**Compact AC servo motor, 60 mm frame**

**Who and why**
Builders of small machine tools and robots buy our amplifiers and cables. They need a motor to match that bolts straight onto standard 60 mm gearboxes. They fit it once and expect years of wet running.

**Performance**
- 1.2 N m continuous up to 4,000 rpm (500 W), 3.6 N m peak, 6,000 rpm top speed
- Rated on a 250 x 250 x 6 mm plate in 40 °C air, to IEC 60034-1
- Runs from our 200 V three-phase amplifier
- Reports its absolute angle at switch-on, without homing. No holding brake.

**Fits**
- Gearbox: 60 mm square face, pilot 50 h7 x 3 mm, four 5.5 mm holes on a 70 mm circle
- Smooth shaft, 14 h6, ending 30 mm from the face, for a clamping hub
- Power cable: four-pole plug set at 45° to the shaft. It takes 2.2 x 0.6 mm blades on a 5 x 6 mm pattern, seals round a 13 x 15 mm shell and snaps under two barbs. Earth connects first.
- Signal cable: ten-pin round plug with 5 V, serial data and a 6 V backup battery

**Limits**
- At most 135 mm behind the mounting face
- Inside the 60 mm square, connectors on one side excepted
- At most 1.8 kg
- 200 N across the shaft, 15 mm from the face, with 90 N along it either way, for 15,000 hours at full speed
- IP65 with cables fitted; gearbox oil and coolant reach the shaft
- The power plug holds against a 100 N pull
- A damaged power socket can be changed on site without soldering

**Business**
- 20,000 a year
- Works cost: 80 euros
- Made in our motor works and by the usual suppliers: machining, grinding, sheet metal, forging, casting of all kinds, extrusion, plastics and rubber, heat treatment, plating, painting, winding and electronics

The designer's answer:

**How much motor fits in 60 mm**

The square and the 135 mm decide the motor type. With a stator 55 mm across, the rotor can be about 31 mm. If its active length is 52 mm, 1.2 N m asks for a shear stress at the air gap of 1.2 / (2 × π/4 × 0.031² × 0.052) = 15 kPa. An unventilated permanent-magnet motor can hold that. A small induction motor holds perhaps 5 kPa, because its rotor makes heat too, and would need a rotor nearly 160 mm long. So I use magnets.

I choose eight poles and twelve teeth. Four poles would double the flux of each pole and with it the iron behind the slots. With eight, that iron is 2.1 mm at its thinnest, against half a tooth of 1.9 mm. At 6,000 rpm the stator sees 400 Hz, so its sheets are 0.35 mm thick. The rotor's flux is nearly steady, and 0.5 mm does there.

Separate teeth would hold more copper, but they put twelve joints into a bore with a 0.4 mm gap, and the 80 euros would have to pay for joining them. I stamp whole rings and wind them with a needle. A coil side has 19.3 mm², which 178 turns of 0.31 mm enamelled wire fill to 70%. Four coils lie in parallel in each phase. I estimate 0.45 N m per ampere, so the rating takes 2.7 A, or 12 A/mm² in the wire's 0.265 mm copper core. That is high, and the reason why the stack is shrunk into bare aluminium and the winding impregnated.

Without load, the voltage allows the speed: 0.45 × 628 / √3 = 163 V between leads with hot magnets, and about 180 V with cold ones, below the 200 V supply. What the current loses in the winding's resistance and inductance comes on top and has to be worked out.

Eight poles and twelve teeth cog 24 times a turn, every 15°. I split the magnets into two rows, offset by 7.5°, so that the main cogging of one row cancels the other's. The rotor sheet has its poles half the offset away from its key tab. Turned over, it serves the second row, so one die makes both. The end insulator, too, is one moulding used at both ends.

A 304 sleeve holds the magnets. At 0.15 mm it costs little air gap, and at 6,000 rpm it carries about 8 MPa. Two brass rings centre it and are drilled for balance.

**What the shaft end asks of the bearings**

The 200 N acts 15 mm ahead of the face. The bearings' middles lie 12 and 93 mm behind it, so the front one takes 200 × 108 / 81 = 267 N and the rear one 67 N. Along the shaft, the front one can see 90 N plus 40 N from the spring washer. A 6202 then has a fatigue life of about 21,000 hours at 6,000 rpm. The slimmer 6002 would have about 10,000 and miss the 15,000.

I lock the front bearing both ways, close to the gearbox, with two circlips and two shoulders. The rear 6000 slides. Its 26 mm outside also passes through the 31.8 mm stator bore, so the rotor goes in complete with both bearings. The C45 shaft sees 5.4 N m of bending at its 15 mm seat, or 16 MPa, and about 15 MPa at the 14.3 mm circlip groove beside it, before the notch's own effect. Even four times that is far below the 250 MPa or so that C45 bears in reversed bending.

**A housing that grows more than what it holds**

Aluminium is settled by mass: the housing parts come to about 0.3 kg, and in iron they would add 0.5 kg and break the 1.8 kg limit. A die-cast pot with the flange in one piece looks cheap, but one degree of draft over the body's 95.5 mm takes 1.7 mm from a wall of 2.25 mm round the stator. I extrude the body instead. The section gives the four flutes that clear the mounting screws, and all three seats are bored in one chucking. The front flange and rear bracket are short and full of detail, so they are die-cast and turned.

I estimate the body at 107 °C. It then grows 0.05 mm more than the 55 mm stator, so I shrink the stator in by 0.09 mm and add a spring pin in a notch. An aluminium seat would likewise open 0.023 mm round the rear bearing. A steel liner starts with 0.002 to 0.020 mm of play and adds little when hot. But its 0.06 mm press fit closes the bore by 0.01 to 0.02 mm, so the bore must be finished after pressing; that isn't in the model yet.

A 15 x 26 x 7 FKM lip seal closes the shaft. O-rings seal flange, power socket and signal receptacle, and a flat gasket seals the rear cover.

**Knowing the angle at switch-on**

The amplifier expects serial data, which rules out a bare resolver. A complete encoder with its own bearings is some 35 mm long, which takes the motor past 135 mm, and would eat much of the 80 euros. I build the encoder onto the shaft's tail: a 32 mm glass disc between a lamp and a detector board. Its tracks have 256, 255 and 240 lines. The first two beat once a turn and give the absolute angle; the first and third beat 16 times and refine it. Two dowels place the plastic base, both boards and the dust ring. A camera centres the disc before its glue is cured.

**Two cables through the wall**

The power socket must come off without solder. The four internal leads therefore end in spring forks in a small keyed plug, which lines the hole in the body. The socket is moulded round four blades that enter these forks. Its earth blade is 1.4 mm longer than the others. The hole begins 81 mm behind the face, so the stator stack has to end ahead of it, and does so at 80.5 mm.

The plug's barbs could be moulded on the socket, but a 100 N pull puts about 40 MPa into the upright behind each barb, and hot plastic has little strength beyond that. A die-cast zinc plate carries them and clamps the socket with four M2.5 screws.

The phase leads run to a ring-shaped board behind the coils, which joins all twelve. Earth has its own lead to a screw in the rear bracket. The signal receptacle is bought, sits on the moulded cover and joins the main board by six leads and a small plug.

**Putting it together**

The wound stator drops into the heated body. The lead plug follows, and its phase leads are soldered through the open rear end. The earth lead is screwed to the bracket before that is shrunk in, because its screw cannot be reached later. The rotor, already carrying flange and bearings, enters from the front on a fixture, and four M3 screws hold it. Socket and latch plate go on next, then the encoder, whose zero is stored against the poles, and last the cover. To change a power socket, one removes four screws, the plate and the socket.

**Against the brief**

- 1.2 and 3.6 N m, 500 W: to be tested.
- 6,000 rpm from 200 V: to be tested; the 20 V of room must first be set against the winding's drop.
- Heating to IEC 60034-1: to be tested. I estimate 125 °C in a winding insulated for 155 °C.
- Gearbox, shaft and cable fits: met, with pilot 50 h7 x 3, four 5.5 holes on 70, shaft 14 h6 x 30, blades 2.2 x 0.6 on 5 x 6 and shell 13 x 15.
- Length: met, 122 mm behind the face.
- 60 mm square: met; the flange just fills it, and the body is 59.5 mm.
- Mass: met by estimate, 1.5 kg.
- Shaft loads for 15,000 hours: met for bearing fatigue, at 21,000; grease life in the heat is to be tested.
- Absolute angle: one beat a turn makes it unique, if the tracks' phases agree within 1/32 of a line; to be tested.
- IP65 and years of wet running: to be tested. The seal rubs at 4.7 m/s, for which the C45 shaft must be hardened there; no hardening is specified so far.
- 100 N on the plug: met for a short pull, with about 40 MPa in the zinc uprights, or 80 if one barb takes it all; at 95 °C zinc breaks at about 200. Hot zinc creeps, so a lasting pull is to be tested.
- Socket change without solder: met.
- 80 euros at 20,000 a year: not costed, which must be done before release. The extruded body, whole stator rings, shared rotor sheet and insulator, and built-in encoder serve it.

Some weak spots stay open. The winding has no heat sensor; the amplifier's thermal model and a thermistor in the encoder guard it, and must be shown to act before it passes 155 °C. The encoder has one read head and no bearing of its own, so its error over a turn is measured and stored. Its cable header is rated for 105 °C, just under the body's estimated 107 °C, so its place must be measured, and a header and plug with a higher rating must replace it if that is above 105 °C.

design.py (build123d, millimetres) builds the pieces and their assembly, and ends with product, the parts list, where each made piece names the folder of its shop programs. Its other words: bodies: what moves as one, the first standing still; joins: how the copies of a body hold; joints: a tree, each at 0 in the pose drawn; flexible: thin and springy; cables: drawn only; order: each copy with the way it comes from, and how far; show: about six seconds of the product at work; stands: false if it is held, hung or bolted down; mounted: what a wall, door or bench holds; part_of: the larger machine; in_place: wound, tied or threaded where it sits; yearly: how many are made in a year; spec: the ratings, loads, sizes and flows of such a product; drives: what moves each axis; tolerances: datums, sizes and fits that matter, by piece. Part 1 of 2:

FILE: design.py
"""AC servo motor with a 60 mm flange: 1.2 N m, 6,000 rpm, twelve teeth, eight poles, optical encoder."""
import math

from build123d import *

# Pieces on the shaft's axis are built along z with y up; a size named _AT lies so far behind the mounting face.

# Front flange: the standard 60 mm servo face, pilot 50 h7, four holes of 5.5 on a 70 circle
FLANGE, FLANGE_T, FLANGE_CORNER_D, FLANGE_CHAMFER = 60, 5.5, 80, 1
PILOT_D, PILOT_H, PILOT_RELIEF_W, PILOT_RELIEF_H = 50, 3, 1.5, 0.2
BOLT_CIRCLE, BOLT_HOLE = 70, 5.5
TIE_X, TIE_Y, TIE_HOLE = 26.6, 16.2, 3.4  # the M3 screws of flange and cover
POCKET_W, POCKET_H = 6.4, 3.4
REGISTER_D, SPIGOT_PLAY, SPIGOT_L, SPIGOT_BORE = 56, 0.03, 5, 49.6
RING_GROOVE_D, RING_GROOVE_W, RING_GROOVE_AT = 53.7, 2, 7  # for O-ring 52 x 1.5
HUB_D, HUB_END_AT, WEB_AT, RIBS, RIB_T = 41, 20.6, 2.5, 6, 2.4
LEAD_IN, CAST_DRAFT, MOULD_DRAFT, SHUT_OFF_DRAFT = 0.5, 2, 0.6, 3

# Oil seal 15 x 26 x 7, bearings 6202 and 6000, a bevelled bore circlip for 35, circlip DIN 471 15, wave washer
SEAL_D, SEAL_AT = 26, -2
SEAL_W, SEAL_STOP_D, SEAL_STOP_W = 7, 24, 1
FRONT_BORE, FRONT_D, FRONT_W, FRONT_AT, SHIELD_RELIEF_D = 15, 35, 11, 6.5, 30
REAR_BORE, REAR_D, REAR_W, REAR_AT, REAR_SHOULDER_D = 10, 26, 8, 89, 13  # passes the stator's bore with the rotor
BORE_CLIP_T, BORE_CLIP_D, BORE_GROOVE_D, BEVEL_D, CLIP_BEVEL = 1.3, 36.4, 37.8, 34.1, 15  # it wedges the bearing against its shoulder: half deep behind the widest bearing, deeper behind a narrower one
GROOVE_UNDER = 0.25  # its groove starts under the bearing's corner, so that the circlip bears on the bearing and not on the groove's square flank
SHAFT_CLIP_T, SHAFT_GROOVE_D, CLIP_PLAY = 1, 14.3, 0.1
WAVE_D, WAVE_BORE, WAVE_T, WAVE_H = 25.6, 21.4, 0.3, 1.4  # 3.2 high when free, 40 N as it sits
FRONT_END_AT, WAVE_AT = FRONT_AT + FRONT_W, REAR_AT + REAR_W

# Body
BODY, BODY_END_AT, FLUTE_R, BODY_EDGE_R = 59.5, 101, 5.25, 1
REAR_SEAT_D, RECESS_D, RIM_T, M3_DRILL, M3_THREAD_L, M3_HOLE_L = 54, 55.4, 1.5, 2.5, 7.5, 9
RELIEF_AT, RELIEF_END_AT, RELIEF_RAMP = 82, 94.5, 1.5  # the bore stands back from the live terminal pins
LEAD_HOLE_L, LEAD_HOLE_W, LEAD_HOLE_R, LEAD_HOLE_OFFSET = 13.2, 13, 3.5, 0.6
M25_DRILL, M25_THREAD_L, M25_HOLE_L = 2.05, 3.8, 4.6
PIN_D, PIN_L, PIN_OFFSET, PIN_PROUD, KEY_NOTCH_W, KEY_NOTCH_H = 1.5, 4, -7.5, 0.5, 1.8, 1.4  # spring pin that keys the stator, under the socket
AXIS_Z, BOLT_XY = FLANGE / 2, BOLT_CIRCLE / 2 * math.cos(math.radians(45))

# Stator
STATOR_D, STATOR_BORE, SHRINK_FIT, TEETH = 55, 31.8, 0.09, 12
STATOR_T, STATOR_SHEETS, STACK_AT = 0.35, 150, 28
TOOTH_W, TIP_R, SHOE_LEAN, SLOT_MOUTH, SLOT_FLOOR, SLOT_R = 3.8, 16.4, 18, 2, 24.5, 0.4
LINER_T, LINER_PLAY, LINER_R, LINER_MOUTH, LINER_OVER = 0.18, 0.03, 0.2, 1.6, 2.5  # 2.5 of creepage at the stack's ends
WEDGE_W, WEDGE_T, WEDGE_STEM_T = 4.1, 0.45, 0.5  # it laps the liner's lips, for 2.1 of creepage to the shoe
END_T, END_D, END_BORE, END_WALL_H, REST_H, REST_W, GUARD_H, GUARD_T = 2.6, 53.4, 32, 6.2, 7.4, 3, 5.6, 1
COIL_FROM, COIL_TO, NEEDLE_GAP, WIRE_D = 17.4, 24.2, 1.2, 0.31  # 19.3 mm2 a side, which 178 turns of enamelled wire fill to 70%
TERMINAL_W, TERMINAL_L, TERMINAL_DEPTH, TERMINAL_X, TERMINAL_Y, WRAP_H = 0.45, 6.5, 3, 25.3, 2, 1  # two square pins behind each tooth
TERMINAL_SEAT_D = 0.57  # only the pin's corners bite, so the brittle wall round it isn't split
RING_D, RING_BORE, RING_T, RING_FLAT, TERMINAL_HOLE = 53.2, 36, 1.6, 26.4, 0.8  # with the bracket's hub, it shuts the leads off from the rotor
PHASE_CIRCLE, PHASE_HOLE, PHASE_ANGLES = 41.4, 1, (45, 135, 165)
STACK, HALF_PITCH, COIL_GAP = STATOR_SHEETS * STATOR_T, 180 / TEETH, LINER_T + 2 * LINER_PLAY
STACK_END_AT = STACK_AT + STACK
RING_AT = STACK_END_AT + REST_H

# Rotor
POLES, SKEW, CORE_D, CORE_SEAT_D, GLUE = 8, 7.5, 24.4, 16, 0.03
ROTOR_T, ROW_SHEETS, POLE_RIB_W, POLE_RIB_H = 0.5, 52, 0.7, 0.5
KEYWAY_W, KEYWAY_H, TAB_W, TAB_H = 3, 1.2, 2.95, 1
AIR_GAP, SLEEVE_T, SLEEVE_L, MAGNET_ARC, MAGNET_EDGE, MAGNET_L = 0.4, 0.15, 55, 41, 1.2, 25.9
SLEEVE_PLAY = 0.24  # over the magnets, filled with epoxy; the balance rings centre the sleeve
BALANCE_T, PRESS_FIT = 3, 0.04
ROW, SLEEVE_D = ROW_SHEETS * ROTOR_T, STATOR_BORE - 2 * AIR_GAP
CORE_AT, CROWN_D, BALANCE_D = STACK_AT + STACK / 2 - ROW, SLEEVE_D - 2 * SLEEVE_T - SLEEVE_PLAY, SLEEVE_D - 2 * SLEEVE_T - 2 * GLUE

# Shaft: plain end 14 h6, centre hole DIN 332 A2
SHAFT_D, SHAFT_OUT, CENTRE_D, CENTRE_MOUTH, CENTRE_L = 14, 30, 2, 4.25, 4
COLLAR_D, NECK_D, STUB_D, STUB_AT, STUB_END_AT, SHOULDER_R = 19, 9.5, 6, 102.8, 107.2, 0.4
REAR_SHOULDER_R = 0.3  # the most that the corner of a 6000 clears (ISO 582)
DRIVE_FLAT, DRIVE_FLAT_L = 3.75, 1.6  # on the neck, in line with the keyway: it clocks the disc's hub

# Rear bracket, and the steel liner of its bearing
BRACKET_AT, BRACKET_T, BRACKET_RIM_D, BRACKET_SKIRT_BORE, BRACKET_FIT = 94.7, 4.5, 55.3, 50, 0.06
BRACKET_HUB_D, BRACKET_HUB_AT, BRACKET_HOLE, SLIDING_FIT = 34, 89, 12, 0.01
NOSE_D, NOSE_CIRCLE, NOSE_ANGLE, NOSE_R, NOSE_PLAY = 4, 56, -60, 1.2, 0.15  # a nose on the rim clocks the bracket in the body
BUSH_SEAT_D, BUSH_FIT, BUSH_GROOVE_D, BUSH_GROOVE_W, BUSH_CORD = 29.5, 0.06, 27.6, 1.4, 1  # its O-ring keeps the bearing from creeping
COVER_PILOT_D, COVER_PILOT_H, M2_DRILL, M2_HOLE = 51.1, 1.8, 1.6, 2.2
EARTH_R, EARTH_ANGLE, LUG_TURN = 21, -90, 15  # the earth lead's screw
LUG_D, LUG_HOLE, LUG_T, LUG_NECK, LUG_BARREL_D, LUG_L = 5.7, 3.2, 0.75, 4.2, 3.3, 9  # its ring terminal
BUSH_L, BUSH_RING_AT = WAVE_AT + WAVE_H - BRACKET_HUB_AT, REAR_AT + REAR_W / 2

# Encoder
BASE_D, BASE_T, BASE_BORE, BASE_PLAY, BASE_NOTCH_X, BASE_NOTCH_W, GATE_FLAT = 46, 2, 16, 0.2, 19, 16.4, 22.2
ENCODER_CIRCLE, BASE_ANGLES, BOARD_ANGLES, DOWEL_ANGLES = 41, (120, 240), (50, 180, 310), (31, 211)
DOWEL_D, DOWEL_L, DOWEL_AT, DOWEL_HOLE, DOWEL_SLOT = 2, 20, 97, 2.05, 2.65  # two dowels in the bracket place base, both boards and dust ring
DISC_D, DISC_BORE, DISC_T, DISC_AT, DISC_PLAY, TRACK_R = 32, 10, 1, 105.5, 0.1, 13  # the play is the room to centre its tracks
DISC_HUB_D, DISC_HUB_L, DISC_HUB_FLOOR, DISC_HUB_HOLE, DOG_H, DOG_PLAY = 14, 6, 1.3, 3.2, 1.2, 0.05
DUST_D, DUST_BORE, DUST_H, POST_D, HOLDER_D, HOLDER_H = 36.6, 33.6, 8.6, 4.8, 8.2, 5.2
LAMP_D, LAMP_RIM_D, LAMP_H, LAMP_PLAY = 4.7, 5.4, 4.9, 0.25  # TO-46 can with a lens
DETECTOR_BORE, DETECTOR_T = 18, 0.8
BOARD_T, BOARD_FLAT, LAMP_PITCH, LAMP_HOLE = 1.2, 19, 2.54, 0.9
STRIP_X, STRIP_PINS, STRIP_PITCH, STRIP_HOLE = 20.3, 12, 1.27, 0.65
STRIP_W, STRIP_BAR, STRIP_PIN, STRIP_TAIL, STRIP_ENTRY, PIN_SOCKET_H = 2.1, 1.5, 0.4, 2.3, 3, 4.3
HEADER_W, HEADER_L, HEADER_H, HEADER_Y, HARNESS_WAYS, HARNESS_PITCH = 10.75, 4.05, 4.25, -18.2, 6, 1.25  # JST GH
BASE_END_AT = BODY_END_AT + BASE_T
DUST_AT = BASE_END_AT + DETECTOR_T
BOARD_AT = DUST_AT + DUST_H

# Encoder cover
COVER_L, COVER_TOP, EAR_T, SPRING_WASHER_T = 21, 29.1, 5, 1
NOTCH_X, NOTCH_Y, NOTCH_R, NOTCH_EDGE_R = 23.4, 12.4, 3.5, 1.5
COVER_WALL, ROOM_H, RAIL_X, RAIL_Y, WINDOW_D, TAPPING_HOLE, TAPPING_L = 2, 58.8, 13.4, 21.3, 12, 2.4, 6.6
GASKET_T, GASKET_GAP, GASKET_BORE, GASKET_PLAY, COVER_LIP = 1, 0.8, 51.6, 0.15, 0.6

# Feedback receptacle and dust cap
FEEDBACK_AT, FEEDBACK_L, FEEDBACK_W, FEEDBACK_T, FEEDBACK_SCREW_X, FEEDBACK_SCREW_Y = 112.2, 19.4, 39, 2, 6.8, 16.4
SHELL_D, SHELL_H, BARREL_D, BARREL_L, CUP_L, CUP_PITCH = 15.8, 8, 11.6, 2.5, 1.5, 2.2
SHELL_RING_BORE, SHELL_CORD, SHELL_GAP, SHELL_GROOVE_W = 14, 1, 0.78, 1.4
CAP_D, CAP_H, CAP_EDGE_R = 18.6, 9.4, 1
CAP_WALL, CAP_GRIP = 1.4, 0.4
CAP_TAB_X, CAP_TAB_R, CAP_TAB_HOLE, CAP_TAB_Z, CAP_TAB_T = 10.2, 2.3, 1.9, 5.4, 2
CUPS = [(x * CUP_PITCH, (y - (n - 1) / 2) * CUP_PITCH) for x, n in ((1, 3), (0, 4), (-1, 3)) for y in range(n)]

# Power socket and latch plate; heights are above the body's top face
POWER_AT, SOCKET_TURN = 87, -45
LATCH_L, LATCH_W, LATCH_R, LATCH_Z, LATCH_T = 24, 36.4, 3, 1.7, 2.5
LATCH_SCREW_X, LATCH_SCREW_Y, LATCH_SINK_D, LATCH_SINK_H = (-5, 6.2), 13.7, 6.5, 1
LATCH_HOLE, LATCH_BOSS_D = 2.8, 4.6
HOOK_X, HOOK_T, HOOK_W, HOOK_H, BARB, BARB_H = 10.4, 2.5, 3.8, 6.7, 1.3, 2.8
SOCKET_L, SOCKET_W, SOCKET_R, SOCKET_H, SOCKET_WALL = 13, 15, 2.5, 13.6, 1.8
CROSS_T, CROSS_DROP, BAND_Z, BAND_W, BAND_DEPTH, BAND_CORD = 0.8, 2.2, 9.8, 1.7, 0.95, 1.3
POLE_KEY, POLE_KEY_DROP = 2.2, 0.8  # a key fills the outer corner of the earth cell, so that the cable's plug enters one way only
PLINTH_L, PLINTH_W, PLINTH_H, PLINTH_R, KEY_L, KEY_Y = 17.6, 16.8, 5.6, 3, 10, 10.6
HOLLOW_L, HOLLOW_W, HOLLOW_H, HOLLOW_R, HOLLOW_KEY_X, HOLLOW_KEY_Z = 13.6, 12.8, 4, 2, 6.6, 0.8
STANDOFF, SOCKET_RING_BORE, FACE_CORD, FACE_GAP, FACE_GROOVE_W = 0.1, 19, 1.2, 0.94, 1.6
BLADE_X, BLADE_Y, BLADE_T, BLADE_W, EARTH_TIP = 2.5, 3, 0.6, 2.2, 12
BLADE_TIP, BLADE_FOOT, ANCHOR_W, ANCHOR_H = 10.6, 1, 3.2, 0.8
PHASE_BLADES, EARTH_BLADE = [(-BLADE_X, BLADE_Y), (BLADE_X, -BLADE_Y), (BLADE_X, BLADE_Y)], (-BLADE_X, -BLADE_Y)
BLADES = [*PHASE_BLADES, EARTH_BLADE]

# The keyed plug of the four power leads, under the socket; its collar lines the hole in the body
PLUG_PLAY, PLUG_H, PLUG_FLOOR, PLUG_FLOOR_T, COLLAR_H, COLLAR_T = 0.2, 3.9, 0.3, 1.1, 2.9, 0.8
CELL_L, CELL_W, STEM_SLOT_L, STEM_SLOT_W = 2.8, 2.7, 2, 1  # each fork floats in its cell, and so finds its blade
FORK_T, FORK_W, FORK_TIP, FORK_ROOT, FORK_GAP, FORK_PINCH, FORK_GRIP_Z = 0.5, 1.7, 3.8, -0.6, 0.7, 0.16, 3.1
FORK_WING_W, FORK_WING_H, FORK_FOOT, EYE_D, EYE_Z, LEAD_D = 2.5, 0.6, -2.4, 0.8, -1.5, 1.1

QUADRANTS = [(1, 1), (-1, 1), (-1, -1), (1, -1)]
TIES = [(i * TIE_X, j * TIE_Y) for i, j in QUADRANTS]
BOLTS = [(i * BOLT_XY, j * BOLT_XY) for i, j in QUADRANTS]
LATCH_SCREWS = [(x, j * LATCH_SCREW_Y) for x in LATCH_SCREW_X for j in (-1, 1)]
FEEDBACK_SCREWS = [(i * FEEDBACK_SCREW_X, j * FEEDBACK_SCREW_Y) for i, j in QUADRANTS]
STRIP_YS = [(k - (STRIP_PINS - 1) / 2) * STRIP_PITCH for k in range(STRIP_PINS)]
BOTTOM, TOP = (Align.CENTER, Align.CENTER, Align.MIN), (Align.CENTER, Align.CENTER, Align.MAX)


def polar(r, angle):
    return r * math.cos(math.radians(angle)), r * math.sin(math.radians(angle))


def turned(point, angle):
    c, s = polar(1, angle)
    return point[0] * c - point[1] * s, point[0] * s + point[1] * c


def slope(length, angle):
    return length * math.tan(math.radians(angle))


BASE_SCREWS = [polar(ENCODER_CIRCLE / 2, a) for a in BASE_ANGLES]
BOARD_SCREWS = [polar(ENCODER_CIRCLE / 2, a) for a in BOARD_ANGLES]
DOWELS, EARTH_SCREW = [polar(ENCODER_CIRCLE / 2, a) for a in DOWEL_ANGLES], polar(EARTH_R, EARTH_ANGLE)
TERMINALS = [turned((TERMINAL_X, j * TERMINAL_Y), 2 * HALF_PITCH * k) for k in range(TEETH) for j in (-1, 1)]
PHASE_PADS = [polar(PHASE_CIRCLE / 2, a) for a in PHASE_ANGLES]


def outline(corners, plane=Plane.XY):
    """A sketch through corners (x, y) or (x, y, radius)."""
    with BuildSketch() as sketch:
        with BuildLine():
            Polyline(*[c[:2] for c in corners], close=True)
        make_face()
        for corner in corners:
            if len(corner) > 2:
                fillet(sketch.vertices().sort_by_distance((*corner[:2], 0))[0], corner[2])
    face = sketch.face()
    return plane * (face if face.normal_at().Z > 0 else -face)


def half_section(corners):
    """The half section of a round piece, through corners (r, z) or (r, z, radius)."""
    return outline(corners, Plane.XZ)


def drafted(face, height, angle, z=0):
    """A prism on a face that lies at z; its sides lean in by the angle as it rises, or as it sinks if the height is negative."""
    way = (0, 0, math.copysign(1, height))
    with BuildPart() as prism:
        extrude(Plane.XY.offset(z) * face, amount=abs(height), dir=way)
        draft([f for f in prism.faces() if abs(f.normal_at().Z) < 0.5], Plane((0, 0, z), z_dir=way), angle)
    return prism.part


def sharp(sketch):
    """The corners of a sketch at which its outline has a kink."""
    def ways(v):
        return [e.tangent_at(end) for e in sketch.edges() for end in (0, 1) if (e @ end - Vector(v)).length < 1e-4]
    return [v for v in sketch.vertices() if len(w := ways(v)) == 2 and abs(w[0].dot(w[1])) < 0.999]


def fluted_outline(height=BODY, inset=0, notched=False, railed=False):
    """The square of body and cover, with a flute behind each bolt hole; the cover has a notch at each screw too."""
    reliefs = [(BOLT_XY - FLUTE_R, BOLT_XY - FLUTE_R, FLUTE_R)] + [(NOTCH_X, NOTCH_Y, NOTCH_R)] * notched
    with BuildSketch() as sketch:
        Rectangle(BODY - 2 * inset, height - 2 * inset)
        for x, y, r in reliefs:
            with Locations(*[(i * (x + BODY / 2), j * (y + BODY / 2)) for i, j in QUADRANTS]):
                RectangleRounded(BODY + 2 * inset, BODY + 2 * inset, r + inset, mode=Mode.SUBTRACT)
        if railed:
            with Locations(*[(i * (RAIL_X + BODY / 2), RAIL_Y + BODY / 2) for i in (-1, 1)]):
                RectangleRounded(BODY, BODY, COVER_WALL, mode=Mode.SUBTRACT)
        if notched and not inset:
            fillet([v for v in sharp(sketch) if abs(v.X) > NOTCH_X - 0.1], NOTCH_EDGE_R)
        fillet(sharp(sketch), BODY_EDGE_R / 2 if inset else BODY_EDGE_R)
    return sketch.face()


# ---------------------------------------------------------------- housing

FLANGE_BORE = [(SEAL_D / 2 + LEAD_IN / 2, -PILOT_H), (SEAL_D / 2, -PILOT_H + LEAD_IN), (SEAL_D / 2, SEAL_AT + SEAL_W), (SEAL_STOP_D / 2, SEAL_AT + SEAL_W),
               (SEAL_STOP_D / 2, SEAL_AT + SEAL_W + SEAL_STOP_W), (SHIELD_RELIEF_D / 2, SEAL_AT + SEAL_W + SEAL_STOP_W), (SHIELD_RELIEF_D / 2, FRONT_AT),
               (FRONT_D / 2, FRONT_AT), (FRONT_D / 2, HUB_END_AT - LEAD_IN), (FRONT_D / 2 + LEAD_IN, HUB_END_AT)]


def bevel_height(d):
    """The thickness of the bore circlip, and the width of its groove behind the bearing, at a diameter."""
    return BORE_CLIP_T - slope((d - BEVEL_D) / 2, CLIP_BEVEL)


def bevelled_disc(d):
    with BuildPart() as disc:
        revolve(half_section([(0, 0), (d / 2, 0), (d / 2, bevel_height(d)), (BEVEL_D / 2, BORE_CLIP_T), (0, BORE_CLIP_T)]), Axis.Z)
    return disc.part


def flange_outline():
    with BuildSketch() as sketch:
        Rectangle(FLANGE, FLANGE)
        Circle(FLANGE_CORNER_D / 2, mode=Mode.INTERSECT)
    return sketch.face()


def flange_plate():
    """The square plate, with its four screw pockets and its chamfered front edge."""
    with BuildSketch() as pocket:
        SlotCenterToCenter(POCKET_W, POCKET_W)
    core = drafted(pocket.face(), -FLANGE_T, -3, POCKET_H)
    with BuildPart() as plate:
        add(drafted(flange_outline(), -FLANGE_T, 1.5, FLANGE_T))
        with Locations(*[(x + math.copysign(POCKET_W / 2, x), y) for x, y in TIES]):
            add(core, mode=Mode.SUBTRACT)
        chamfer(plate.faces().sort_by(Axis.Z)[0].outer_wire().edges(), FLANGE_CHAMFER)
    return plate.part


def make_front_flange():
    spigot_r, spigot_end = (REGISTER_D - SPIGOT_PLAY) / 2, FLANGE_T + SPIGOT_L
    clip_groove = bevelled_disc(BORE_GROOVE_D)
    with BuildPart() as flange:
        add(flange_plate())
        revolve(half_section([(0, -PILOT_H), (PILOT_D / 2 - LEAD_IN, -PILOT_H), (PILOT_D / 2, -PILOT_H + LEAD_IN), (PILOT_D / 2, 1), (0, 1)]), Axis.Z)
        revolve(half_section([(0, FLANGE_T), (spigot_r, FLANGE_T), (spigot_r, spigot_end - LEAD_IN), (spigot_r - LEAD_IN, spigot_end), (0, spigot_end)]), Axis.Z)
        # cored channel between spigot and bearing hub, crossed by ribs
        revolve(half_section([(0, WEB_AT), (SPIGOT_BORE / 2 - slope(spigot_end - WEB_AT, CAST_DRAFT), WEB_AT, 0.8), (SPIGOT_BORE / 2, spigot_end), (0, spigot_end)]), Axis.Z, mode=Mode.SUBTRACT)
        root_r = HUB_D / 2 + slope(HUB_END_AT - WEB_AT, CAST_DRAFT)
        revolve(half_section([(0, WEB_AT - 1), (root_r + 1, WEB_AT - 1), (root_r + 1, WEB_AT), (root_r, WEB_AT, 0.8), (HUB_D / 2, HUB_END_AT), (0, HUB_END_AT)]), Axis.Z)
        with BuildSketch(Plane.XY.offset(WEB_AT - 1)):
            with PolarLocations((HUB_D + SPIGOT_BORE) / 4, RIBS):
                Rectangle((SPIGOT_BORE - HUB_D) / 2 + 2, RIB_T)
        extrude(amount=RING_GROOVE_AT - WEB_AT + 1, taper=CAST_DRAFT)
        fillet(flange.edges(Select.NEW), 0.6)
        revolve(half_section([(0, -PILOT_H), *FLANGE_BORE, (0, HUB_END_AT)]), Axis.Z, mode=Mode.SUBTRACT)
        with Locations((0, 0, FRONT_END_AT)):
            add(clip_groove, mode=Mode.SUBTRACT)
            Cylinder(BORE_GROOVE_D / 2, GROOVE_UNDER, align=TOP, mode=Mode.SUBTRACT)
        for inner, outer, z, h in ((RING_GROOVE_D, FLANGE, RING_GROOVE_AT, RING_GROOVE_W), (PILOT_D, PILOT_D + 2 * PILOT_RELIEF_W, 0, PILOT_RELIEF_H)):
            with BuildSketch(Plane.XY.offset(z)):
                Circle(outer / 2)
                Circle(inner / 2, mode=Mode.SUBTRACT)
            extrude(amount=h, mode=Mode.SUBTRACT)
        with Locations(*BOLTS):
            Hole(BOLT_HOLE / 2)
        with Locations(*TIES):
            Hole(TIE_HOLE / 2)
    return flange.part


BODY_BORE = [(REGISTER_D / 2 + LEAD_IN, FLANGE_T), (REGISTER_D / 2, FLANGE_T + 2 * LEAD_IN), (REGISTER_D / 2, STACK_AT - 4), (STATOR_D / 2, STACK_AT - 2),
             (STATOR_D / 2, STACK_END_AT), (REAR_SEAT_D / 2, STACK_END_AT), (REAR_SEAT_D / 2, BODY_END_AT - RIM_T - 0.3), (REAR_SEAT_D / 2 + 0.3, BODY_END_AT - RIM_T),
             (RECESS_D / 2, BODY_END_AT - RIM_T), (RECESS_D / 2, BODY_END_AT)]
BODY_RELIEF = [(REAR_SEAT_D / 2, RELIEF_AT), (STATOR_D / 2, RELIEF_AT + RELIEF_RAMP), (STATOR_D / 2, RELIEF_END_AT - RELIEF_RAMP), (REAR_SEAT_D / 2, RELIEF_END_AT)]


def nosed_circle(d, nose_d):
    """The bracket's rim, or its recess in the body."""
    with BuildSketch() as sketch:
        Circle(d / 2)
        with Locations(polar(NOSE_CIRCLE / 2, NOSE_ANGLE)):
            Circle(nose_d / 2)
        fillet(sharp(sketch), NOSE_R)
    return sketch.face()


def lead_hole(inset=0):
    with BuildSketch() as sketch:
        with Locations((LEAD_HOLE_OFFSET, 0)):
            RectangleRounded(LEAD_HOLE_L - 2 * inset, LEAD_HOLE_W - 2 * inset, LEAD_HOLE_R - inset)
    return sketch.face()


def blind_tapped_hole(d, thread_l, drill_d, hole_l, point=140):
    """A tapped hole that goes down from z = 0."""
    with BuildPart() as hole:
        revolve(half_section([(0, 0), (d / 2, 0), (d / 2, -thread_l), (drill_d / 2, -thread_l), (drill_d / 2, -hole_l), (0, -hole_l - slope(drill_d / 2, 90 - point / 2))]), Axis.Z)
    return hole.part


def make_body():
    top = Plane((0, BODY / 2, POWER_AT), x_dir=(0, 0, 1), z_dir=(0, 1, 0))
    m3, m25 = blind_tapped_hole(3, M3_THREAD_L, M3_DRILL, M3_HOLE_L), blind_tapped_hole(2.5, M25_THREAD_L, M25_DRILL, M25_HOLE_L)
    with BuildPart() as body:
        extrude(Plane.XY.offset(FLANGE_T) * fluted_outline(), amount=BODY_END_AT - FLANGE_T)
        revolve(half_section([(0, FLANGE_T), *BODY_BORE[:6], *BODY_RELIEF, *BODY_BORE[6:], (0, BODY_END_AT)]), Axis.Z, mode=Mode.SUBTRACT)
        extrude(Plane.XY.offset(BODY_END_AT) * nosed_circle(RECESS_D, NOSE_D + NOSE_PLAY), amount=RIM_T, dir=(0, 0, -1), mode=Mode.SUBTRACT)
        extrude(top * lead_hole(), amount=BODY / 8, dir=(0, -1, 0), mode=Mode.SUBTRACT)
        with Locations(Plane.XY.offset(BODY_END_AT), Plane.YX.rotated((0, 0, 90)).offset(-FLANGE_T)):
            with Locations(*TIES):
                add(m3, mode=Mode.SUBTRACT)
        with Locations(top):
            with Locations(*LATCH_SCREWS):
                add(m25, mode=Mode.SUBTRACT)
            with Locations((PIN_OFFSET, 0)):
                Hole(PIN_D / 2, BODY / 8)
    return body.part


BRACKET_FRONT_AT = BODY_END_AT - BRACKET_T
BRACKET_WEB = [(BRACKET_HUB_D / 2, BRACKET_HUB_AT), (BRACKET_HUB_D / 2 + slope(BRACKET_FRONT_AT - BRACKET_HUB_AT, CAST_DRAFT), BRACKET_FRONT_AT, 0.8),
               (BRACKET_SKIRT_BORE / 2 - 0.3, BRACKET_FRONT_AT, 0.8), (BRACKET_SKIRT_BORE / 2, BRACKET_AT)]
BRACKET_RIM = [((REAR_SEAT_D + BRACKET_FIT) / 2 - 0.3, BRACKET_AT), ((REAR_SEAT_D + BRACKET_FIT) / 2, BRACKET_AT + LEAD_IN), ((REAR_SEAT_D + BRACKET_FIT) / 2, BODY_END_AT - RIM_T),
               (BRACKET_RIM_D / 2, BODY_END_AT - RIM_T), (BRACKET_RIM_D / 2, BODY_END_AT)]
BRACKET_PILOT = [(COVER_PILOT_D / 2, BODY_END_AT), (COVER_PILOT_D / 2, BODY_END_AT + COVER_PILOT_H - 0.3), (COVER_PILOT_D / 2 - 0.3, BODY_END_AT + COVER_PILOT_H)]
BRACKET_RECESS = [((BASE_D + BASE_PLAY) / 2 + 0.3, BODY_END_AT + COVER_PILOT_H), ((BASE_D + BASE_PLAY) / 2, BODY_END_AT + COVER_PILOT_H - 0.3), ((BASE_D + BASE_PLAY) / 2, BODY_END_AT),
                  (BRACKET_HOLE / 2, BODY_END_AT)]
BRACKET_SEAT = [(BRACKET_HOLE / 2, WAVE_AT + WAVE_H), (BUSH_SEAT_D / 2, WAVE_AT + WAVE_H), (BUSH_SEAT_D / 2, BRACKET_HUB_AT + LEAD_IN), (BUSH_SEAT_D / 2 + LEAD_IN, BRACKET_HUB_AT)]


def make_rear_bracket():
    with BuildPart() as bracket:
        with BuildSketch(Plane.XY.offset(BODY_END_AT)):
            add(nosed_circle(BRACKET_RIM_D, NOSE_D))
            Circle(COVER_PILOT_D / 2, mode=Mode.SUBTRACT)
        extrude(amount=RIM_T, dir=(0, 0, -1))
        revolve(half_section([*BRACKET_WEB, *BRACKET_RIM, *BRACKET_PILOT, *BRACKET_RECESS, *BRACKET_SEAT]), Axis.Z)
        with Locations((0, 0, BODY_END_AT)):
            with Locations(*BASE_SCREWS, *BOARD_SCREWS):
                Hole(1, 2 * BRACKET_T)  # M2
            with Locations(*DOWELS):
                Hole(DOWEL_D / 2, 2 * BRACKET_T)  # reamed
            with Locations(EARTH_SCREW):
                Hole(1.5, 2 * BRACKET_T)  # M3
    return bracket.part


def make_bearing_liner():
    """Steel grows as the bearing does, so the ring slides with 0.002 to 0.02 of play, hot or cold."""
    with BuildPart() as liner:
        add(plain_ring(BUSH_SEAT_D + BUSH_FIT, REAR_D + SLIDING_FIT, BUSH_L))
        ends = liner.faces().sort_by(Axis.Z)
        chamfer([*ends[0].inner_wires()[0].edges(), *ends[-1].outer_wire().edges()], LEAD_IN)
        with Locations((0, 0, BUSH_RING_AT - BRACKET_HUB_AT)):
            Cylinder(BUSH_GROOVE_D / 2, BUSH_GROOVE_W, mode=Mode.SUBTRACT)
    return liner.part


def cover_room():
    """The room inside the cover, which is open toward the motor."""
    return drafted(fluted_outline(ROOM_H, COVER_WALL, notched=True, railed=True), COVER_L - COVER_WALL, MOULD_DRAFT)


def cover_top_cores():
    """What is left free from above: the receptacle's window, its screw holes, and a pocket that thins each rail."""
    with BuildPart() as cores:
        with Locations(Plane((0, COVER_TOP, FEEDBACK_AT - BODY_END_AT), x_dir=(0, 0, 1), z_dir=(0, 1, 0))):
            Cylinder(WINDOW_D / 2, COVER_WALL + 1, align=TOP)
            with Locations(*FEEDBACK_SCREWS):
                Cone(TAPPING_HOLE / 2 - 0.07, TAPPING_HOLE / 2, TAPPING_L, align=TOP)
        with BuildSketch(Plane((0, COVER_TOP, FEEDBACK_AT - BODY_END_AT), x_dir=(0, 0, 1), z_dir=(0, -1, 0))):
            with Locations((0, FEEDBACK_SCREW_Y), (0, -FEEDBACK_SCREW_Y)):
                SlotOverall(2 * FEEDBACK_SCREW_X - TAPPING_HOLE - 2 * COVER_WALL, TAPPING_HOLE)
        extrude(amount=COVER_TOP - RAIL_Y - COVER_WALL, taper=1)
    return cores.part


def gasket_recess():
    """The gasket lies in a recess, whose lip and four pads stand on the body and set its squeeze; on top it is open."""
    r = TIE_HOLE / 2 + 0.05
    pad = [(TIE_X - r, TIE_Y + r), (TIE_X + r, TIE_Y - r), (BODY, TIE_Y - r), (BODY, BODY), (TIE_X - r, BODY)]
    pads = [outline([(i * x, j * y) for x, y in pad]) for i, j in QUADRANTS]
    with BuildSketch() as sketch:
        add(fluted_outline(inset=COVER_LIP))
        with Locations((0, BODY / 2)):
            Rectangle(2 * (BOLT_XY - FLUTE_R - COVER_LIP), 2 * COVER_WALL)
        add(pads, mode=Mode.SUBTRACT)
    return sketch.face()


def make_encoder_cover():
    recess = gasket_recess()
    with BuildPart() as ears:
        add(drafted(fluted_outline(), EAR_T, MOULD_DRAFT))
        fillet(ears.faces().sort_by(Axis.Z)[-1].edges(), 0.3)
    with BuildPart() as cover:
        add(drafted(fluted_outline(notched=True), COVER_L, MOULD_DRAFT))
        fillet(cover.faces().sort_by(Axis.Z)[-1].edges(), 0.5)
        add(ears.part)
        split(bisect_by=Plane.XZ.offset(-COVER_TOP))
        extrude(recess, amount=GASKET_GAP, dir=(0, 0, 1), mode=Mode.SUBTRACT)
        add(cover_room(), mode=Mode.SUBTRACT)
        add(cover_top_cores(), mode=Mode.SUBTRACT)
        with Locations(*TIES):
            Cone(TIE_HOLE / 2 + 0.06, TIE_HOLE / 2, EAR_T, align=BOTTOM, mode=Mode.SUBTRACT)
    return cover.part


def make_cover_gasket():
    r = TIE_HOLE / 2 + 0.05 + GASKET_PLAY
    with BuildPart() as gasket:
        with BuildSketch() as sketch:
            add(fluted_outline(inset=COVER_LIP + GASKET_PLAY))
            with Locations(*[(i * (TIE_X + BODY / 2 - r), j * (TIE_Y + BODY / 2 - r)) for i, j in QUADRANTS]):
                RectangleRounded(BODY, BODY, r, mode=Mode.SUBTRACT)
            fillet(sharp(sketch), BODY_EDGE_R / 2)
            Circle(GASKET_BORE / 2, mode=Mode.SUBTRACT)
        extrude(amount=GASKET_T)
    return gasket.part


# ---------------------------------------------------------------- stator

def shoe_back(y, inset=0):
    """A point on the back of a tooth's shoe, or so far inside the slot, which lies about +x."""
    return TIP_R + slope(y - SLOT_MOUTH / 2, SHOE_LEAN) + inset / polar(1, SHOE_LEAN)[0], y


def slot_skin(inset, radius):
    """The corners at shoe, root and middle of one half of a slot, on a skin that lies so far inside it."""
    flank, cos = TOOTH_W / 2 + inset, polar(1, HALF_PITCH)[0]
    y = (slope(shoe_back(0, inset)[0], HALF_PITCH) - flank / cos) / (1 - slope(slope(1, SHOE_LEAN), HALF_PITCH))
    return [(*shoe_back(y, inset), radius), (*turned((SLOT_FLOOR - inset, -flank), HALF_PITCH), radius), ((SLOT_FLOOR - inset) / cos, 0, radius)]


def both_sides(side):
    """Corners that end on the x axis, and back through their mirror images."""
    return side + [(x, -y, *r) for x, y, *r in side[::-1] if y]


def slot_corners():
    return both_sides([(STATOR_BORE / 2 - 1, SLOT_MOUTH / 2), shoe_back(SLOT_MOUTH / 2), *slot_skin(0, SLOT_R)])


def toothed_ring(outer_d, bore):
    slot = outline(slot_corners())
    with BuildSketch() as sketch:
        Circle(outer_d / 2)
        Circle(bore / 2, mode=Mode.SUBTRACT)
        with PolarLocations(0, TEETH, HALF_PITCH):
            add(slot, mode=Mode.SUBTRACT)
    return sketch.face()


def make_stator_lamination():
    with BuildPart() as sheet:
        extrude(toothed_ring(STATOR_D + SHRINK_FIT, STATOR_BORE), amount=STATOR_T)
        with BuildSketch():
            with Locations((0, STATOR_D / 2)):
                RectangleRounded(KEY_NOTCH_W, 2 * KEY_NOTCH_H, 0.3)
        extrude(amount=STATOR_T, mode=Mode.SUBTRACT)
    return sheet.part


def make_slot_liner():
    """It lines floor, flanks and both shoes; the needle passes between its lips."""
    outer, inner = (both_sides([shoe_back(LINER_MOUTH / 2, inset), *slot_skin(inset, r)]) for inset, r in ((LINER_PLAY, LINER_R + LINER_T), (LINER_PLAY + LINER_T, LINER_R)))
    with BuildPart() as liner:
        extrude(outline(outer + inner[::-1]), amount=STACK + 2 * LINER_OVER)
    return liner.part


def make_slot_wedge():
    """Pushed in after winding: its head shuts the slot behind the liner's lips, and its stem parts the two phases."""
    lip, edge = shoe_back(LINER_MOUTH / 2, COIL_GAP), shoe_back(WEDGE_W / 2, COIL_GAP)
    side = [lip, edge, (edge[0] + WEDGE_T, edge[1]), (lip[0] + WEDGE_T, lip[1]), (lip[0] + WEDGE_T, WEDGE_STEM_T / 2), (SLOT_FLOOR + COIL_GAP, WEDGE_STEM_T / 2)]
    with BuildPart() as wedge:
        extrude(outline(both_sides(side)), amount=STACK + 2 * LINER_OVER)
    return wedge.part


def make_end_insulator():
    """It backs the liners' ends; the rear one carries the terminal pins, and the connection ring on its rests."""
    with BuildSketch() as room:
        RegularPolygon(SLOT_FLOOR + LINER_PLAY, TEETH, major_radius=False, rotation=HALF_PITCH)
    with BuildSketch() as notch:
        with Locations((SLOT_FLOOR, 0)):
            Rectangle(END_D - SLOT_FLOOR, 2 * slope(SLOT_FLOOR, HALF_PITCH) - REST_W)
    room, notch = drafted(room.face(), REST_H - END_T, -MOULD_DRAFT, END_T), drafted(notch.face(), REST_H - END_WALL_H, -CAST_DRAFT, END_WALL_H)
    with BuildPart() as insulator:
        with Locations((0, 0, END_T)):
            Cone(END_D / 2, END_D / 2 - slope(REST_H - END_T, MOULD_DRAFT), REST_H - END_T, align=BOTTOM)
        add(room, mode=Mode.SUBTRACT)
        with PolarLocations(0, TEETH):
            add(notch, mode=Mode.SUBTRACT)
        extrude(toothed_ring(END_D, END_BORE), amount=END_T)
        with BuildSketch(Plane.XY.offset(END_T)):  # a guard on each tooth keeps the wire out of the bore
            with PolarLocations(COIL_FROM - GUARD_T / 2 - 0.1, TEETH):
                RectangleRounded(GUARD_T, TOOTH_W - 0.2, 0.3)
        extrude(amount=GUARD_H - END_T, taper=1)
        with Locations(*[(x, y, END_WALL_H) for x, y in TERMINALS]):
            Cylinder(TERMINAL_SEAT_D / 2, TERMINAL_DEPTH, align=TOP, mode=Mode.SUBTRACT)
    return insulator.part


def make_terminal_pin():
    with BuildPart() as pin:
        Box(TERMINAL_W, TERMINAL_W, TERMINAL_L, align=BOTTOM)
        chamfer(pin.edges().filter_by(Plane.XY), TERMINAL_W / 4)
    return pin.part


def make_coil():
    """The winding of one tooth, which lies along +x, about the middle of the stack; its turns are one solid"""
    window_w, window_l, wrap_z = TOOTH_W + 2 * COIL_GAP, STACK + 2 * END_T, STACK / 2 + END_WALL_H + WRAP_H / 2 + 0.1
    with BuildPart() as coil:
        for x in (COIL_FROM, COIL_TO):
            build = slope(x, HALF_PITCH) - NEEDLE_GAP / 2 - window_w / 2
            with BuildSketch(Plane.YZ.offset(x)):
                RectangleRounded(window_w + 2 * build, window_l + 2 * build, build + COIL_GAP)
        loft(ruled=True)
        with BuildSketch(Plane.YZ):
            RectangleRounded(window_w, window_l, COIL_GAP)
        extrude(amount=STATOR_D, mode=Mode.SUBTRACT)
        for x, y in TERMINALS[:2]:  # start and end of the wire are each wrapped round a pin
            with BuildSketch(Plane((x, y, wrap_z), z_dir=(-2, 0, -1))):
                Circle(WIRE_D / 2)
            extrude(amount=END_T)
            with BuildSketch(Plane((x, y, wrap_z))):
                RectangleRounded(TERMINAL_W + 2 * WIRE_D, TERMINAL_W + 2 * WIRE_D, WIRE_D)
            extrude(amount=WRAP_H / 2, both=True)
            with Locations((x, y, wrap_z)):
                Box(TERMINAL_W + 2 * GLUE, TERMINAL_W + 2 * GLUE, WRAP_H, mode=Mode.SUBTRACT)
    return coil.part


def make_connection_ring():
    with BuildPart() as ring:
        with BuildSketch():
            Circle(RING_D / 2)
            with Locations((0, RING_FLAT + RING_D / 2)):  # this flat clocks it, in line with the stack's notch
                Rectangle(RING_D, RING_D, mode=Mode.SUBTRACT)
            Circle(RING_BORE / 2, mode=Mode.SUBTRACT)
        extrude(amount=RING_T)
        with Locations(*TERMINALS):
            Hole(TERMINAL_HOLE / 2)
        with Locations(*PHASE_PADS):
            Hole(PHASE_HOLE / 2)
    return ring.part


# ---------------------------------------------------------------- rotor

COLLAR_END_AT, SHAFT_GROOVE_AT = CORE_AT - BALANCE_T, FRONT_AT - SHAFT_CLIP_T - CLIP_PLAY
SHAFT_FRONT = [(SHAFT_D / 2 - LEAD_IN, -SHAFT_OUT), (SHAFT_D / 2, -SHAFT_OUT + LEAD_IN), (SHAFT_D / 2, -PILOT_H - 0.7, 0.8), (FRONT_BORE / 2, -PILOT_H),
               (FRONT_BORE / 2, FRONT_END_AT, SHOULDER_R), (COLLAR_D / 2 - 0.3, FRONT_END_AT), (COLLAR_D / 2, FRONT_END_AT + 0.3), (COLLAR_D / 2, COLLAR_END_AT)]
SHAFT_REAR = [(CORE_SEAT_D / 2, COLLAR_END_AT, SHOULDER_R), (CORE_SEAT_D / 2, REAR_AT - CORE_SEAT_D + REAR_SHOULDER_D), (REAR_SHOULDER_D / 2, REAR_AT), (REAR_BORE / 2, REAR_AT, REAR_SHOULDER_R),
              (REAR_BORE / 2, WAVE_AT), (NECK_D / 2, WAVE_AT + 1), (NECK_D / 2, STUB_AT), (STUB_D / 2, STUB_AT, SHOULDER_R), (STUB_D / 2, STUB_END_AT - 0.3), (STUB_D / 2 - 0.3, STUB_END_AT)]


def make_shaft():
    cone, point = slope((CENTRE_MOUTH - CENTRE_D) / 2, 60), slope(CENTRE_D / 2, 31)
    centre = [(0, -SHAFT_OUT + CENTRE_L + point), (CENTRE_D / 2, -SHAFT_OUT + CENTRE_L), (CENTRE_D / 2, -SHAFT_OUT + cone), (CENTRE_MOUTH / 2, -SHAFT_OUT)]
    tapped = blind_tapped_hole(3, M3_THREAD_L, M3_DRILL, M3_HOLE_L, 118)
    with BuildPart() as shaft:
        revolve(half_section([*centre, *SHAFT_FRONT, *SHAFT_REAR, (0, STUB_END_AT)]), Axis.Z)
        with BuildSketch(Plane.XY.offset(SHAFT_GROOVE_AT)):
            Circle(COLLAR_D / 2)
            Circle(SHAFT_GROOVE_D / 2, mode=Mode.SUBTRACT)
        extrude(amount=SHAFT_CLIP_T + CLIP_PLAY, mode=Mode.SUBTRACT)
        with BuildSketch(Plane.YZ.offset(CORE_SEAT_D / 2 - KEYWAY_H)):  # keyway for the core's tabs
            with Locations((0, (CORE_AT + REAR_AT) / 2)):
                SlotCenterToCenter(REAR_AT - CORE_AT, KEYWAY_W, rotation=90)
        extrude(amount=2 * KEYWAY_H, mode=Mode.SUBTRACT)
        with Locations((DRIVE_FLAT, 0, STUB_AT)):
            Box(NECK_D, NECK_D, DRIVE_FLAT_L, align=(Align.MIN, Align.CENTER, Align.MAX), mode=Mode.SUBTRACT)
        with Locations((0, 0, STUB_END_AT)):
            add(tapped, mode=Mode.SUBTRACT)
            with Locations(Rotation(180, 0, 0)):
                Cone(CENTRE_MOUTH / 2 - 0.3, M3_DRILL / 2, slope(CENTRE_MOUTH / 2 - 0.3 - M3_DRILL / 2, 60), align=BOTTOM, mode=Mode.SUBTRACT)
    return shaft.part


def make_rotor_lamination():
    """The poles lie half the skew off the tab, so that a sheet turned over belongs to the other row."""
    with BuildPart() as sheet:
        with BuildSketch():
            Circle(CORE_D / 2)
            with PolarLocations(CORE_D / 2, POLES, (SKEW + 360 / POLES) / 2):
                RectangleRounded(2 * POLE_RIB_H, POLE_RIB_W, 0.25)
            Circle(CORE_SEAT_D / 2 + GLUE, mode=Mode.SUBTRACT)
            with Locations((CORE_SEAT_D / 2, 0)):
                RectangleRounded(2 * TAB_H, TAB_W, 0.25)
        extrude(amount=ROTOR_T / 2, both=True)
    return sheet.part


def make_magnet():
    inner, half = CORE_D / 2 + GLUE, MAGNET_ARC / 2
    with BuildPart() as magnet:
        with BuildSketch():
            with BuildLine():
                seat = ThreePointArc(polar(inner, -half), (inner, 0), polar(inner, half))
                crown = ThreePointArc(polar(inner + MAGNET_EDGE, -half), (CROWN_D / 2, 0), polar(inner + MAGNET_EDGE, half))
                Line(seat @ 0, crown @ 0)
                Line(seat @ 1, crown @ 1)
            make_face()
        extrude(amount=MAGNET_L / 2, both=True)
    return magnet.part


def plain_ring(outer_d, bore, length, outer_chamfer=0, bore_chamfer=0):
    with BuildPart() as ring:
        with BuildSketch():
            Circle(outer_d / 2)
            Circle(bore / 2, mode=Mode.SUBTRACT)
        extrude(amount=length)
        for d, size in ((outer_d, outer_chamfer), (bore, bore_chamfer)):
            if size:
                chamfer([e for e in ring.edges().filter_by(GeomType.CIRCLE) if abs(e.radius - d / 2) < 1e-6], size)
    return ring.part


def make_magnet_sleeve():
    return plain_ring(SLEEVE_D, SLEEVE_D - 2 * SLEEVE_T, SLEEVE_L)


def make_balance_ring():
    return plain_ring(BALANCE_D, CORE_SEAT_D - PRESS_FIT, BALANCE_T, LEAD_IN, LEAD_IN)

# ---------------------------------------------------------------- encoder

DISC_HUB_SKIN = [((DISC_BORE - DISC_PLAY) / 2 - 0.3, DISC_HUB_L), ((DISC_BORE - DISC_PLAY) / 2, DISC_HUB_L - 0.3), ((DISC_BORE - DISC_PLAY) / 2, DISC_AT - STUB_AT),
                 (DISC_HUB_D / 2, DISC_AT - STUB_AT), (DISC_HUB_D / 2, -DOG_H)]
DISC_HUB_BORE = [((STUB_D + SLIDING_FIT) / 2 + LEAD_IN, 0), ((STUB_D + SLIDING_FIT) / 2, LEAD_IN), ((STUB_D + SLIDING_FIT) / 2, DISC_HUB_L - DISC_HUB_FLOOR),
                 (DISC_HUB_HOLE / 2, DISC_HUB_L - DISC_HUB_FLOOR)]


def make_disc_hub():
    with BuildPart() as hub:
        revolve(half_section([*DISC_HUB_SKIN, (DISC_HUB_BORE[0][0], -DOG_H), *DISC_HUB_BORE, (DISC_HUB_HOLE / 2, DISC_HUB_L)]), Axis.Z)
        with Locations((DRIVE_FLAT + DOG_PLAY, 0)):  # what is left of this end is a dog, which lies on the shaft's flat
            Box(DISC_HUB_D, 2 * DISC_HUB_D, DOG_H, align=(Align.MAX, Align.CENTER, Align.MAX), mode=Mode.SUBTRACT)
    return hub.part


def make_code_disc():
    return plain_ring(DISC_D, DISC_BORE, DISC_T)


def make_encoder_base():
    """It keeps the bracket's heat and earth from the detector board. The holes for screws and dowels lie near the rim, so they are open notches."""
    with BuildPart() as base:
        with BuildSketch() as sketch:
            Circle(BASE_D / 2)
            with Locations((BASE_NOTCH_X + BASE_NOTCH_W / 2, 0)):  # room for the pin strip's ends
                RectangleRounded(BASE_NOTCH_W, BASE_NOTCH_W, BASE_T / 2, mode=Mode.SUBTRACT)
            for angle in (*BASE_ANGLES, *BOARD_ANGLES, *DOWEL_ANGLES):
                with Locations(polar(ENCODER_CIRCLE / 2 + BASE_T, angle)):
                    SlotCenterToCenter(2 * BASE_T, M2_HOLE, rotation=angle, mode=Mode.SUBTRACT)
            fillet(sharp(sketch), 0.8)
            with Locations((0, -GATE_FLAT)):  # the gate's vestige stays clear of the bracket
                Rectangle(BASE_D, BASE_T, align=(Align.CENTER, Align.MAX), mode=Mode.SUBTRACT)
            Circle(BASE_BORE / 2, mode=Mode.SUBTRACT)
        extrude(amount=BASE_T)
    return base.part


def make_dust_ring():
    lean = slope(DUST_H, MOULD_DRAFT)
    with BuildPart() as ring:
        revolve(half_section([(DUST_BORE / 2, 0), (DUST_D / 2, 0), (DUST_D / 2 - lean, DUST_H), (DUST_BORE / 2 - lean, DUST_H)]), Axis.Z)
        with BuildSketch():
            with Locations(*BOARD_SCREWS, *DOWELS):
                Circle(POST_D / 2)
            for angle in (*BOARD_ANGLES, *DOWEL_ANGLES):
                with Locations(polar(DUST_D / 2, angle)):
                    Rectangle(2, POST_D - 1.4, rotation=angle)
        extrude(amount=DUST_H, taper=MOULD_DRAFT)
        with BuildSketch(Plane.XY.offset(DUST_H)):  # the lamp's holder reaches in behind the disc
            with Locations((TRACK_R, 0)):
                Circle(HOLDER_D / 2)
                Rectangle(DUST_BORE / 2 - TRACK_R + 0.4, LAMP_RIM_D, align=(Align.MIN, Align.CENTER))
        extrude(amount=-HOLDER_H, taper=1)
        with Locations((TRACK_R, 0, DUST_H)):
            Cone((LAMP_D + LAMP_PLAY) / 2, (LAMP_D + LAMP_PLAY) / 2 + slope(HOLDER_H, MOULD_DRAFT), HOLDER_H, align=TOP, mode=Mode.SUBTRACT)
            Cylinder((LAMP_RIM_D + 2 * LAMP_PLAY) / 2, LEAD_IN, align=TOP, mode=Mode.SUBTRACT)
        with Locations(*BOARD_SCREWS, *DOWELS):
            Cone(M2_HOLE / 2, M2_HOLE / 2 + lean, DUST_H, align=BOTTOM, mode=Mode.SUBTRACT)
    return ring.part


def board_blank():
    """Both encoder boards: a hole on the dowel next to the optics, a slot on the far one, and the holes of screws and pin strip."""
    with BuildSketch() as sketch:
        Circle(BASE_D / 2)
        with Locations(DOWELS[1]):
            SlotOverall(DOWEL_SLOT, DOWEL_HOLE, rotation=DOWEL_ANGLES[1], mode=Mode.SUBTRACT)
        for d, places in ((DOWEL_HOLE, DOWELS[:1]), (M2_HOLE, BOARD_SCREWS), (STRIP_HOLE, [(STRIP_X, y) for y in STRIP_YS])):
            with Locations(*places):
                Circle(d / 2, mode=Mode.SUBTRACT)
    return sketch.face()


def make_detector_board():
    with BuildPart() as board:
        extrude(board_blank(), amount=DETECTOR_T)
        Hole(DETECTOR_BORE / 2)
        with Locations(*BASE_SCREWS):
            Hole(M2_HOLE / 2)
    return board.part


def make_encoder_board():
    with BuildPart() as board:
        extrude(board_blank(), amount=BOARD_T)
        Box(BASE_D + 1, 2 * BOARD_FLAT, BOARD_T, align=BOTTOM, mode=Mode.INTERSECT)
        with Locations(*[(TRACK_R, j * LAMP_PITCH / 2) for j in (-1, 1)]):
            Hole(LAMP_HOLE / 2)
    return board.part


# ---------------------------------------------------------------- sockets

def plinth_outline(more=0):
    """The socket's plinth, with the lobe that lets the latch plate on one way only."""
    with BuildSketch() as sketch:
        RectangleRounded(PLINTH_L + 2 * more, PLINTH_W + 2 * more, PLINTH_R + more, rotation=SOCKET_TURN)
        with Locations((0, -KEY_Y / 2 - 1)):
            RectangleRounded(KEY_L + 2 * more, KEY_Y - 2 + 2 * more, 2 + more)
        fillet(sharp(sketch), 1 - more)
    return sketch.face()


def mirrored(side):
    """Corners right of the y axis, and back through their mirror images."""
    return side + [(-x, *rest) for x, *rest in side[::-1]]


def contact(tip):
    """A blade in the flat: it enters a fork of the lead plug below, is anchored in the socket's floor, and takes the cable's plug above."""
    w, a, low = BLADE_W / 2, ANCHOR_W / 2, (PLINTH_H + HOLLOW_H - ANCHOR_H) / 2
    side = [(w - 0.5, BLADE_FOOT, 0.3), (w, BLADE_FOOT + 1), (w, low), (a, low, 0.2), (a, low + ANCHOR_H, 0.2), (w, low + ANCHOR_H), (w, tip - 1), (w - 0.5, tip, 0.3)]
    with BuildPart() as blade:
        extrude(outline(mirrored(side)), amount=BLADE_T)
    return blade.part


def make_phase_contact():
    return contact(BLADE_TIP)


def make_earth_contact():
    """Longer than the others: it mates first and parts last."""
    return contact(EARTH_TIP)


def blade_place(x, y):
    return Rotation(0, 0, SOCKET_TURN) * Location((x - BLADE_T / 2, y, 0)) * Location(Plane.YZ)


def socket_contacts():
    phase = make_phase_contact()
    return [blade_place(*at) * phase for at in PHASE_BLADES] + [blade_place(*EARTH_BLADE) * make_earth_contact()]


def band_outline(more=0):
    """The floor of the groove for the plug's sealing ring."""
    with BuildSketch() as sketch:
        RectangleRounded(SOCKET_L + 2 * (more - BAND_DEPTH), SOCKET_W + 2 * (more - BAND_DEPTH), SOCKET_R + more - BAND_DEPTH, rotation=SOCKET_TURN)
    return sketch.face()


def hollow_outline(inset=0, keyed=True):
    """The room under the socket's floor, or the head of the lead plug in it; the corner at the earth blade is cut off as a key."""
    with BuildSketch() as sketch:
        RectangleRounded(HOLLOW_L - 2 * inset, HOLLOW_W - 2 * inset, HOLLOW_R - inset, rotation=SOCKET_TURN)
        if keyed:
            with Locations((inset - HOLLOW_KEY_X, 0)):
                Rectangle(HOLLOW_L, HOLLOW_W, align=(Align.MAX, Align.CENTER), mode=Mode.SUBTRACT)
    return sketch.face()


def make_lead_plug():
    with BuildSketch() as cell:
        RectangleRounded(CELL_L, CELL_W, 0.4)
    cell_core, deck = drafted(cell.face(), PLUG_H - PLUG_FLOOR, -MOULD_DRAFT, PLUG_FLOOR), PLUG_FLOOR - PLUG_FLOOR_T
    with BuildPart() as plug:
        add(drafted(hollow_outline(PLUG_PLAY), PLUG_H, 1))
        chamfer(plug.faces().sort_by(Axis.Z)[-1].edges(), 0.3)
        add(drafted(lead_hole(PLUG_PLAY / 2), -COLLAR_H, MOULD_DRAFT))
        add(drafted(lead_hole(PLUG_PLAY / 2 + COLLAR_T), -COLLAR_H - deck, -MOULD_DRAFT, deck), mode=Mode.SUBTRACT)
        with Locations(Rotation(0, 0, SOCKET_TURN)):
            with Locations(*BLADES):
                add(cell_core, mode=Mode.SUBTRACT)
                with Locations((0, 0, deck)):
                    Box(STEM_SLOT_L, STEM_SLOT_W, PLUG_FLOOR_T, align=BOTTOM, mode=Mode.SUBTRACT)
    return plug.part


def make_lead_fork():
    """Each prong presses the blade with 3 N, the wings stand on the plug's floor, and the lead that is soldered in its eye keeps it there."""
    wing, prong, gap, grip = FORK_WING_W / 2, FORK_W / 2, FORK_GAP / 2, (BLADE_T - FORK_PINCH) / 2
    side = [(prong, FORK_FOOT, 0.4), (prong, PLUG_FLOOR), (wing, PLUG_FLOOR, 0.15), (wing, PLUG_FLOOR + FORK_WING_H, 0.15), (prong, PLUG_FLOOR + FORK_WING_H, 0.15), (prong, FORK_TIP, 0.1),
            (prong - 0.3, FORK_TIP, 0.1), (grip, FORK_GRIP_Z + 0.15), (grip, FORK_GRIP_Z - 0.15), (gap, FORK_GRIP_Z - 0.5), (gap, FORK_ROOT, 0.3)]
    with BuildPart() as fork:
        extrude(outline(mirrored(side)), amount=FORK_T)
        with Locations((0, EYE_Z)):
            Hole(EYE_D / 2)
    return fork.part


def fork_place(x, y):
    return Rotation(0, 0, SOCKET_TURN) * Location((x, y + FORK_T / 2, 0)) * Location(Plane.XZ)
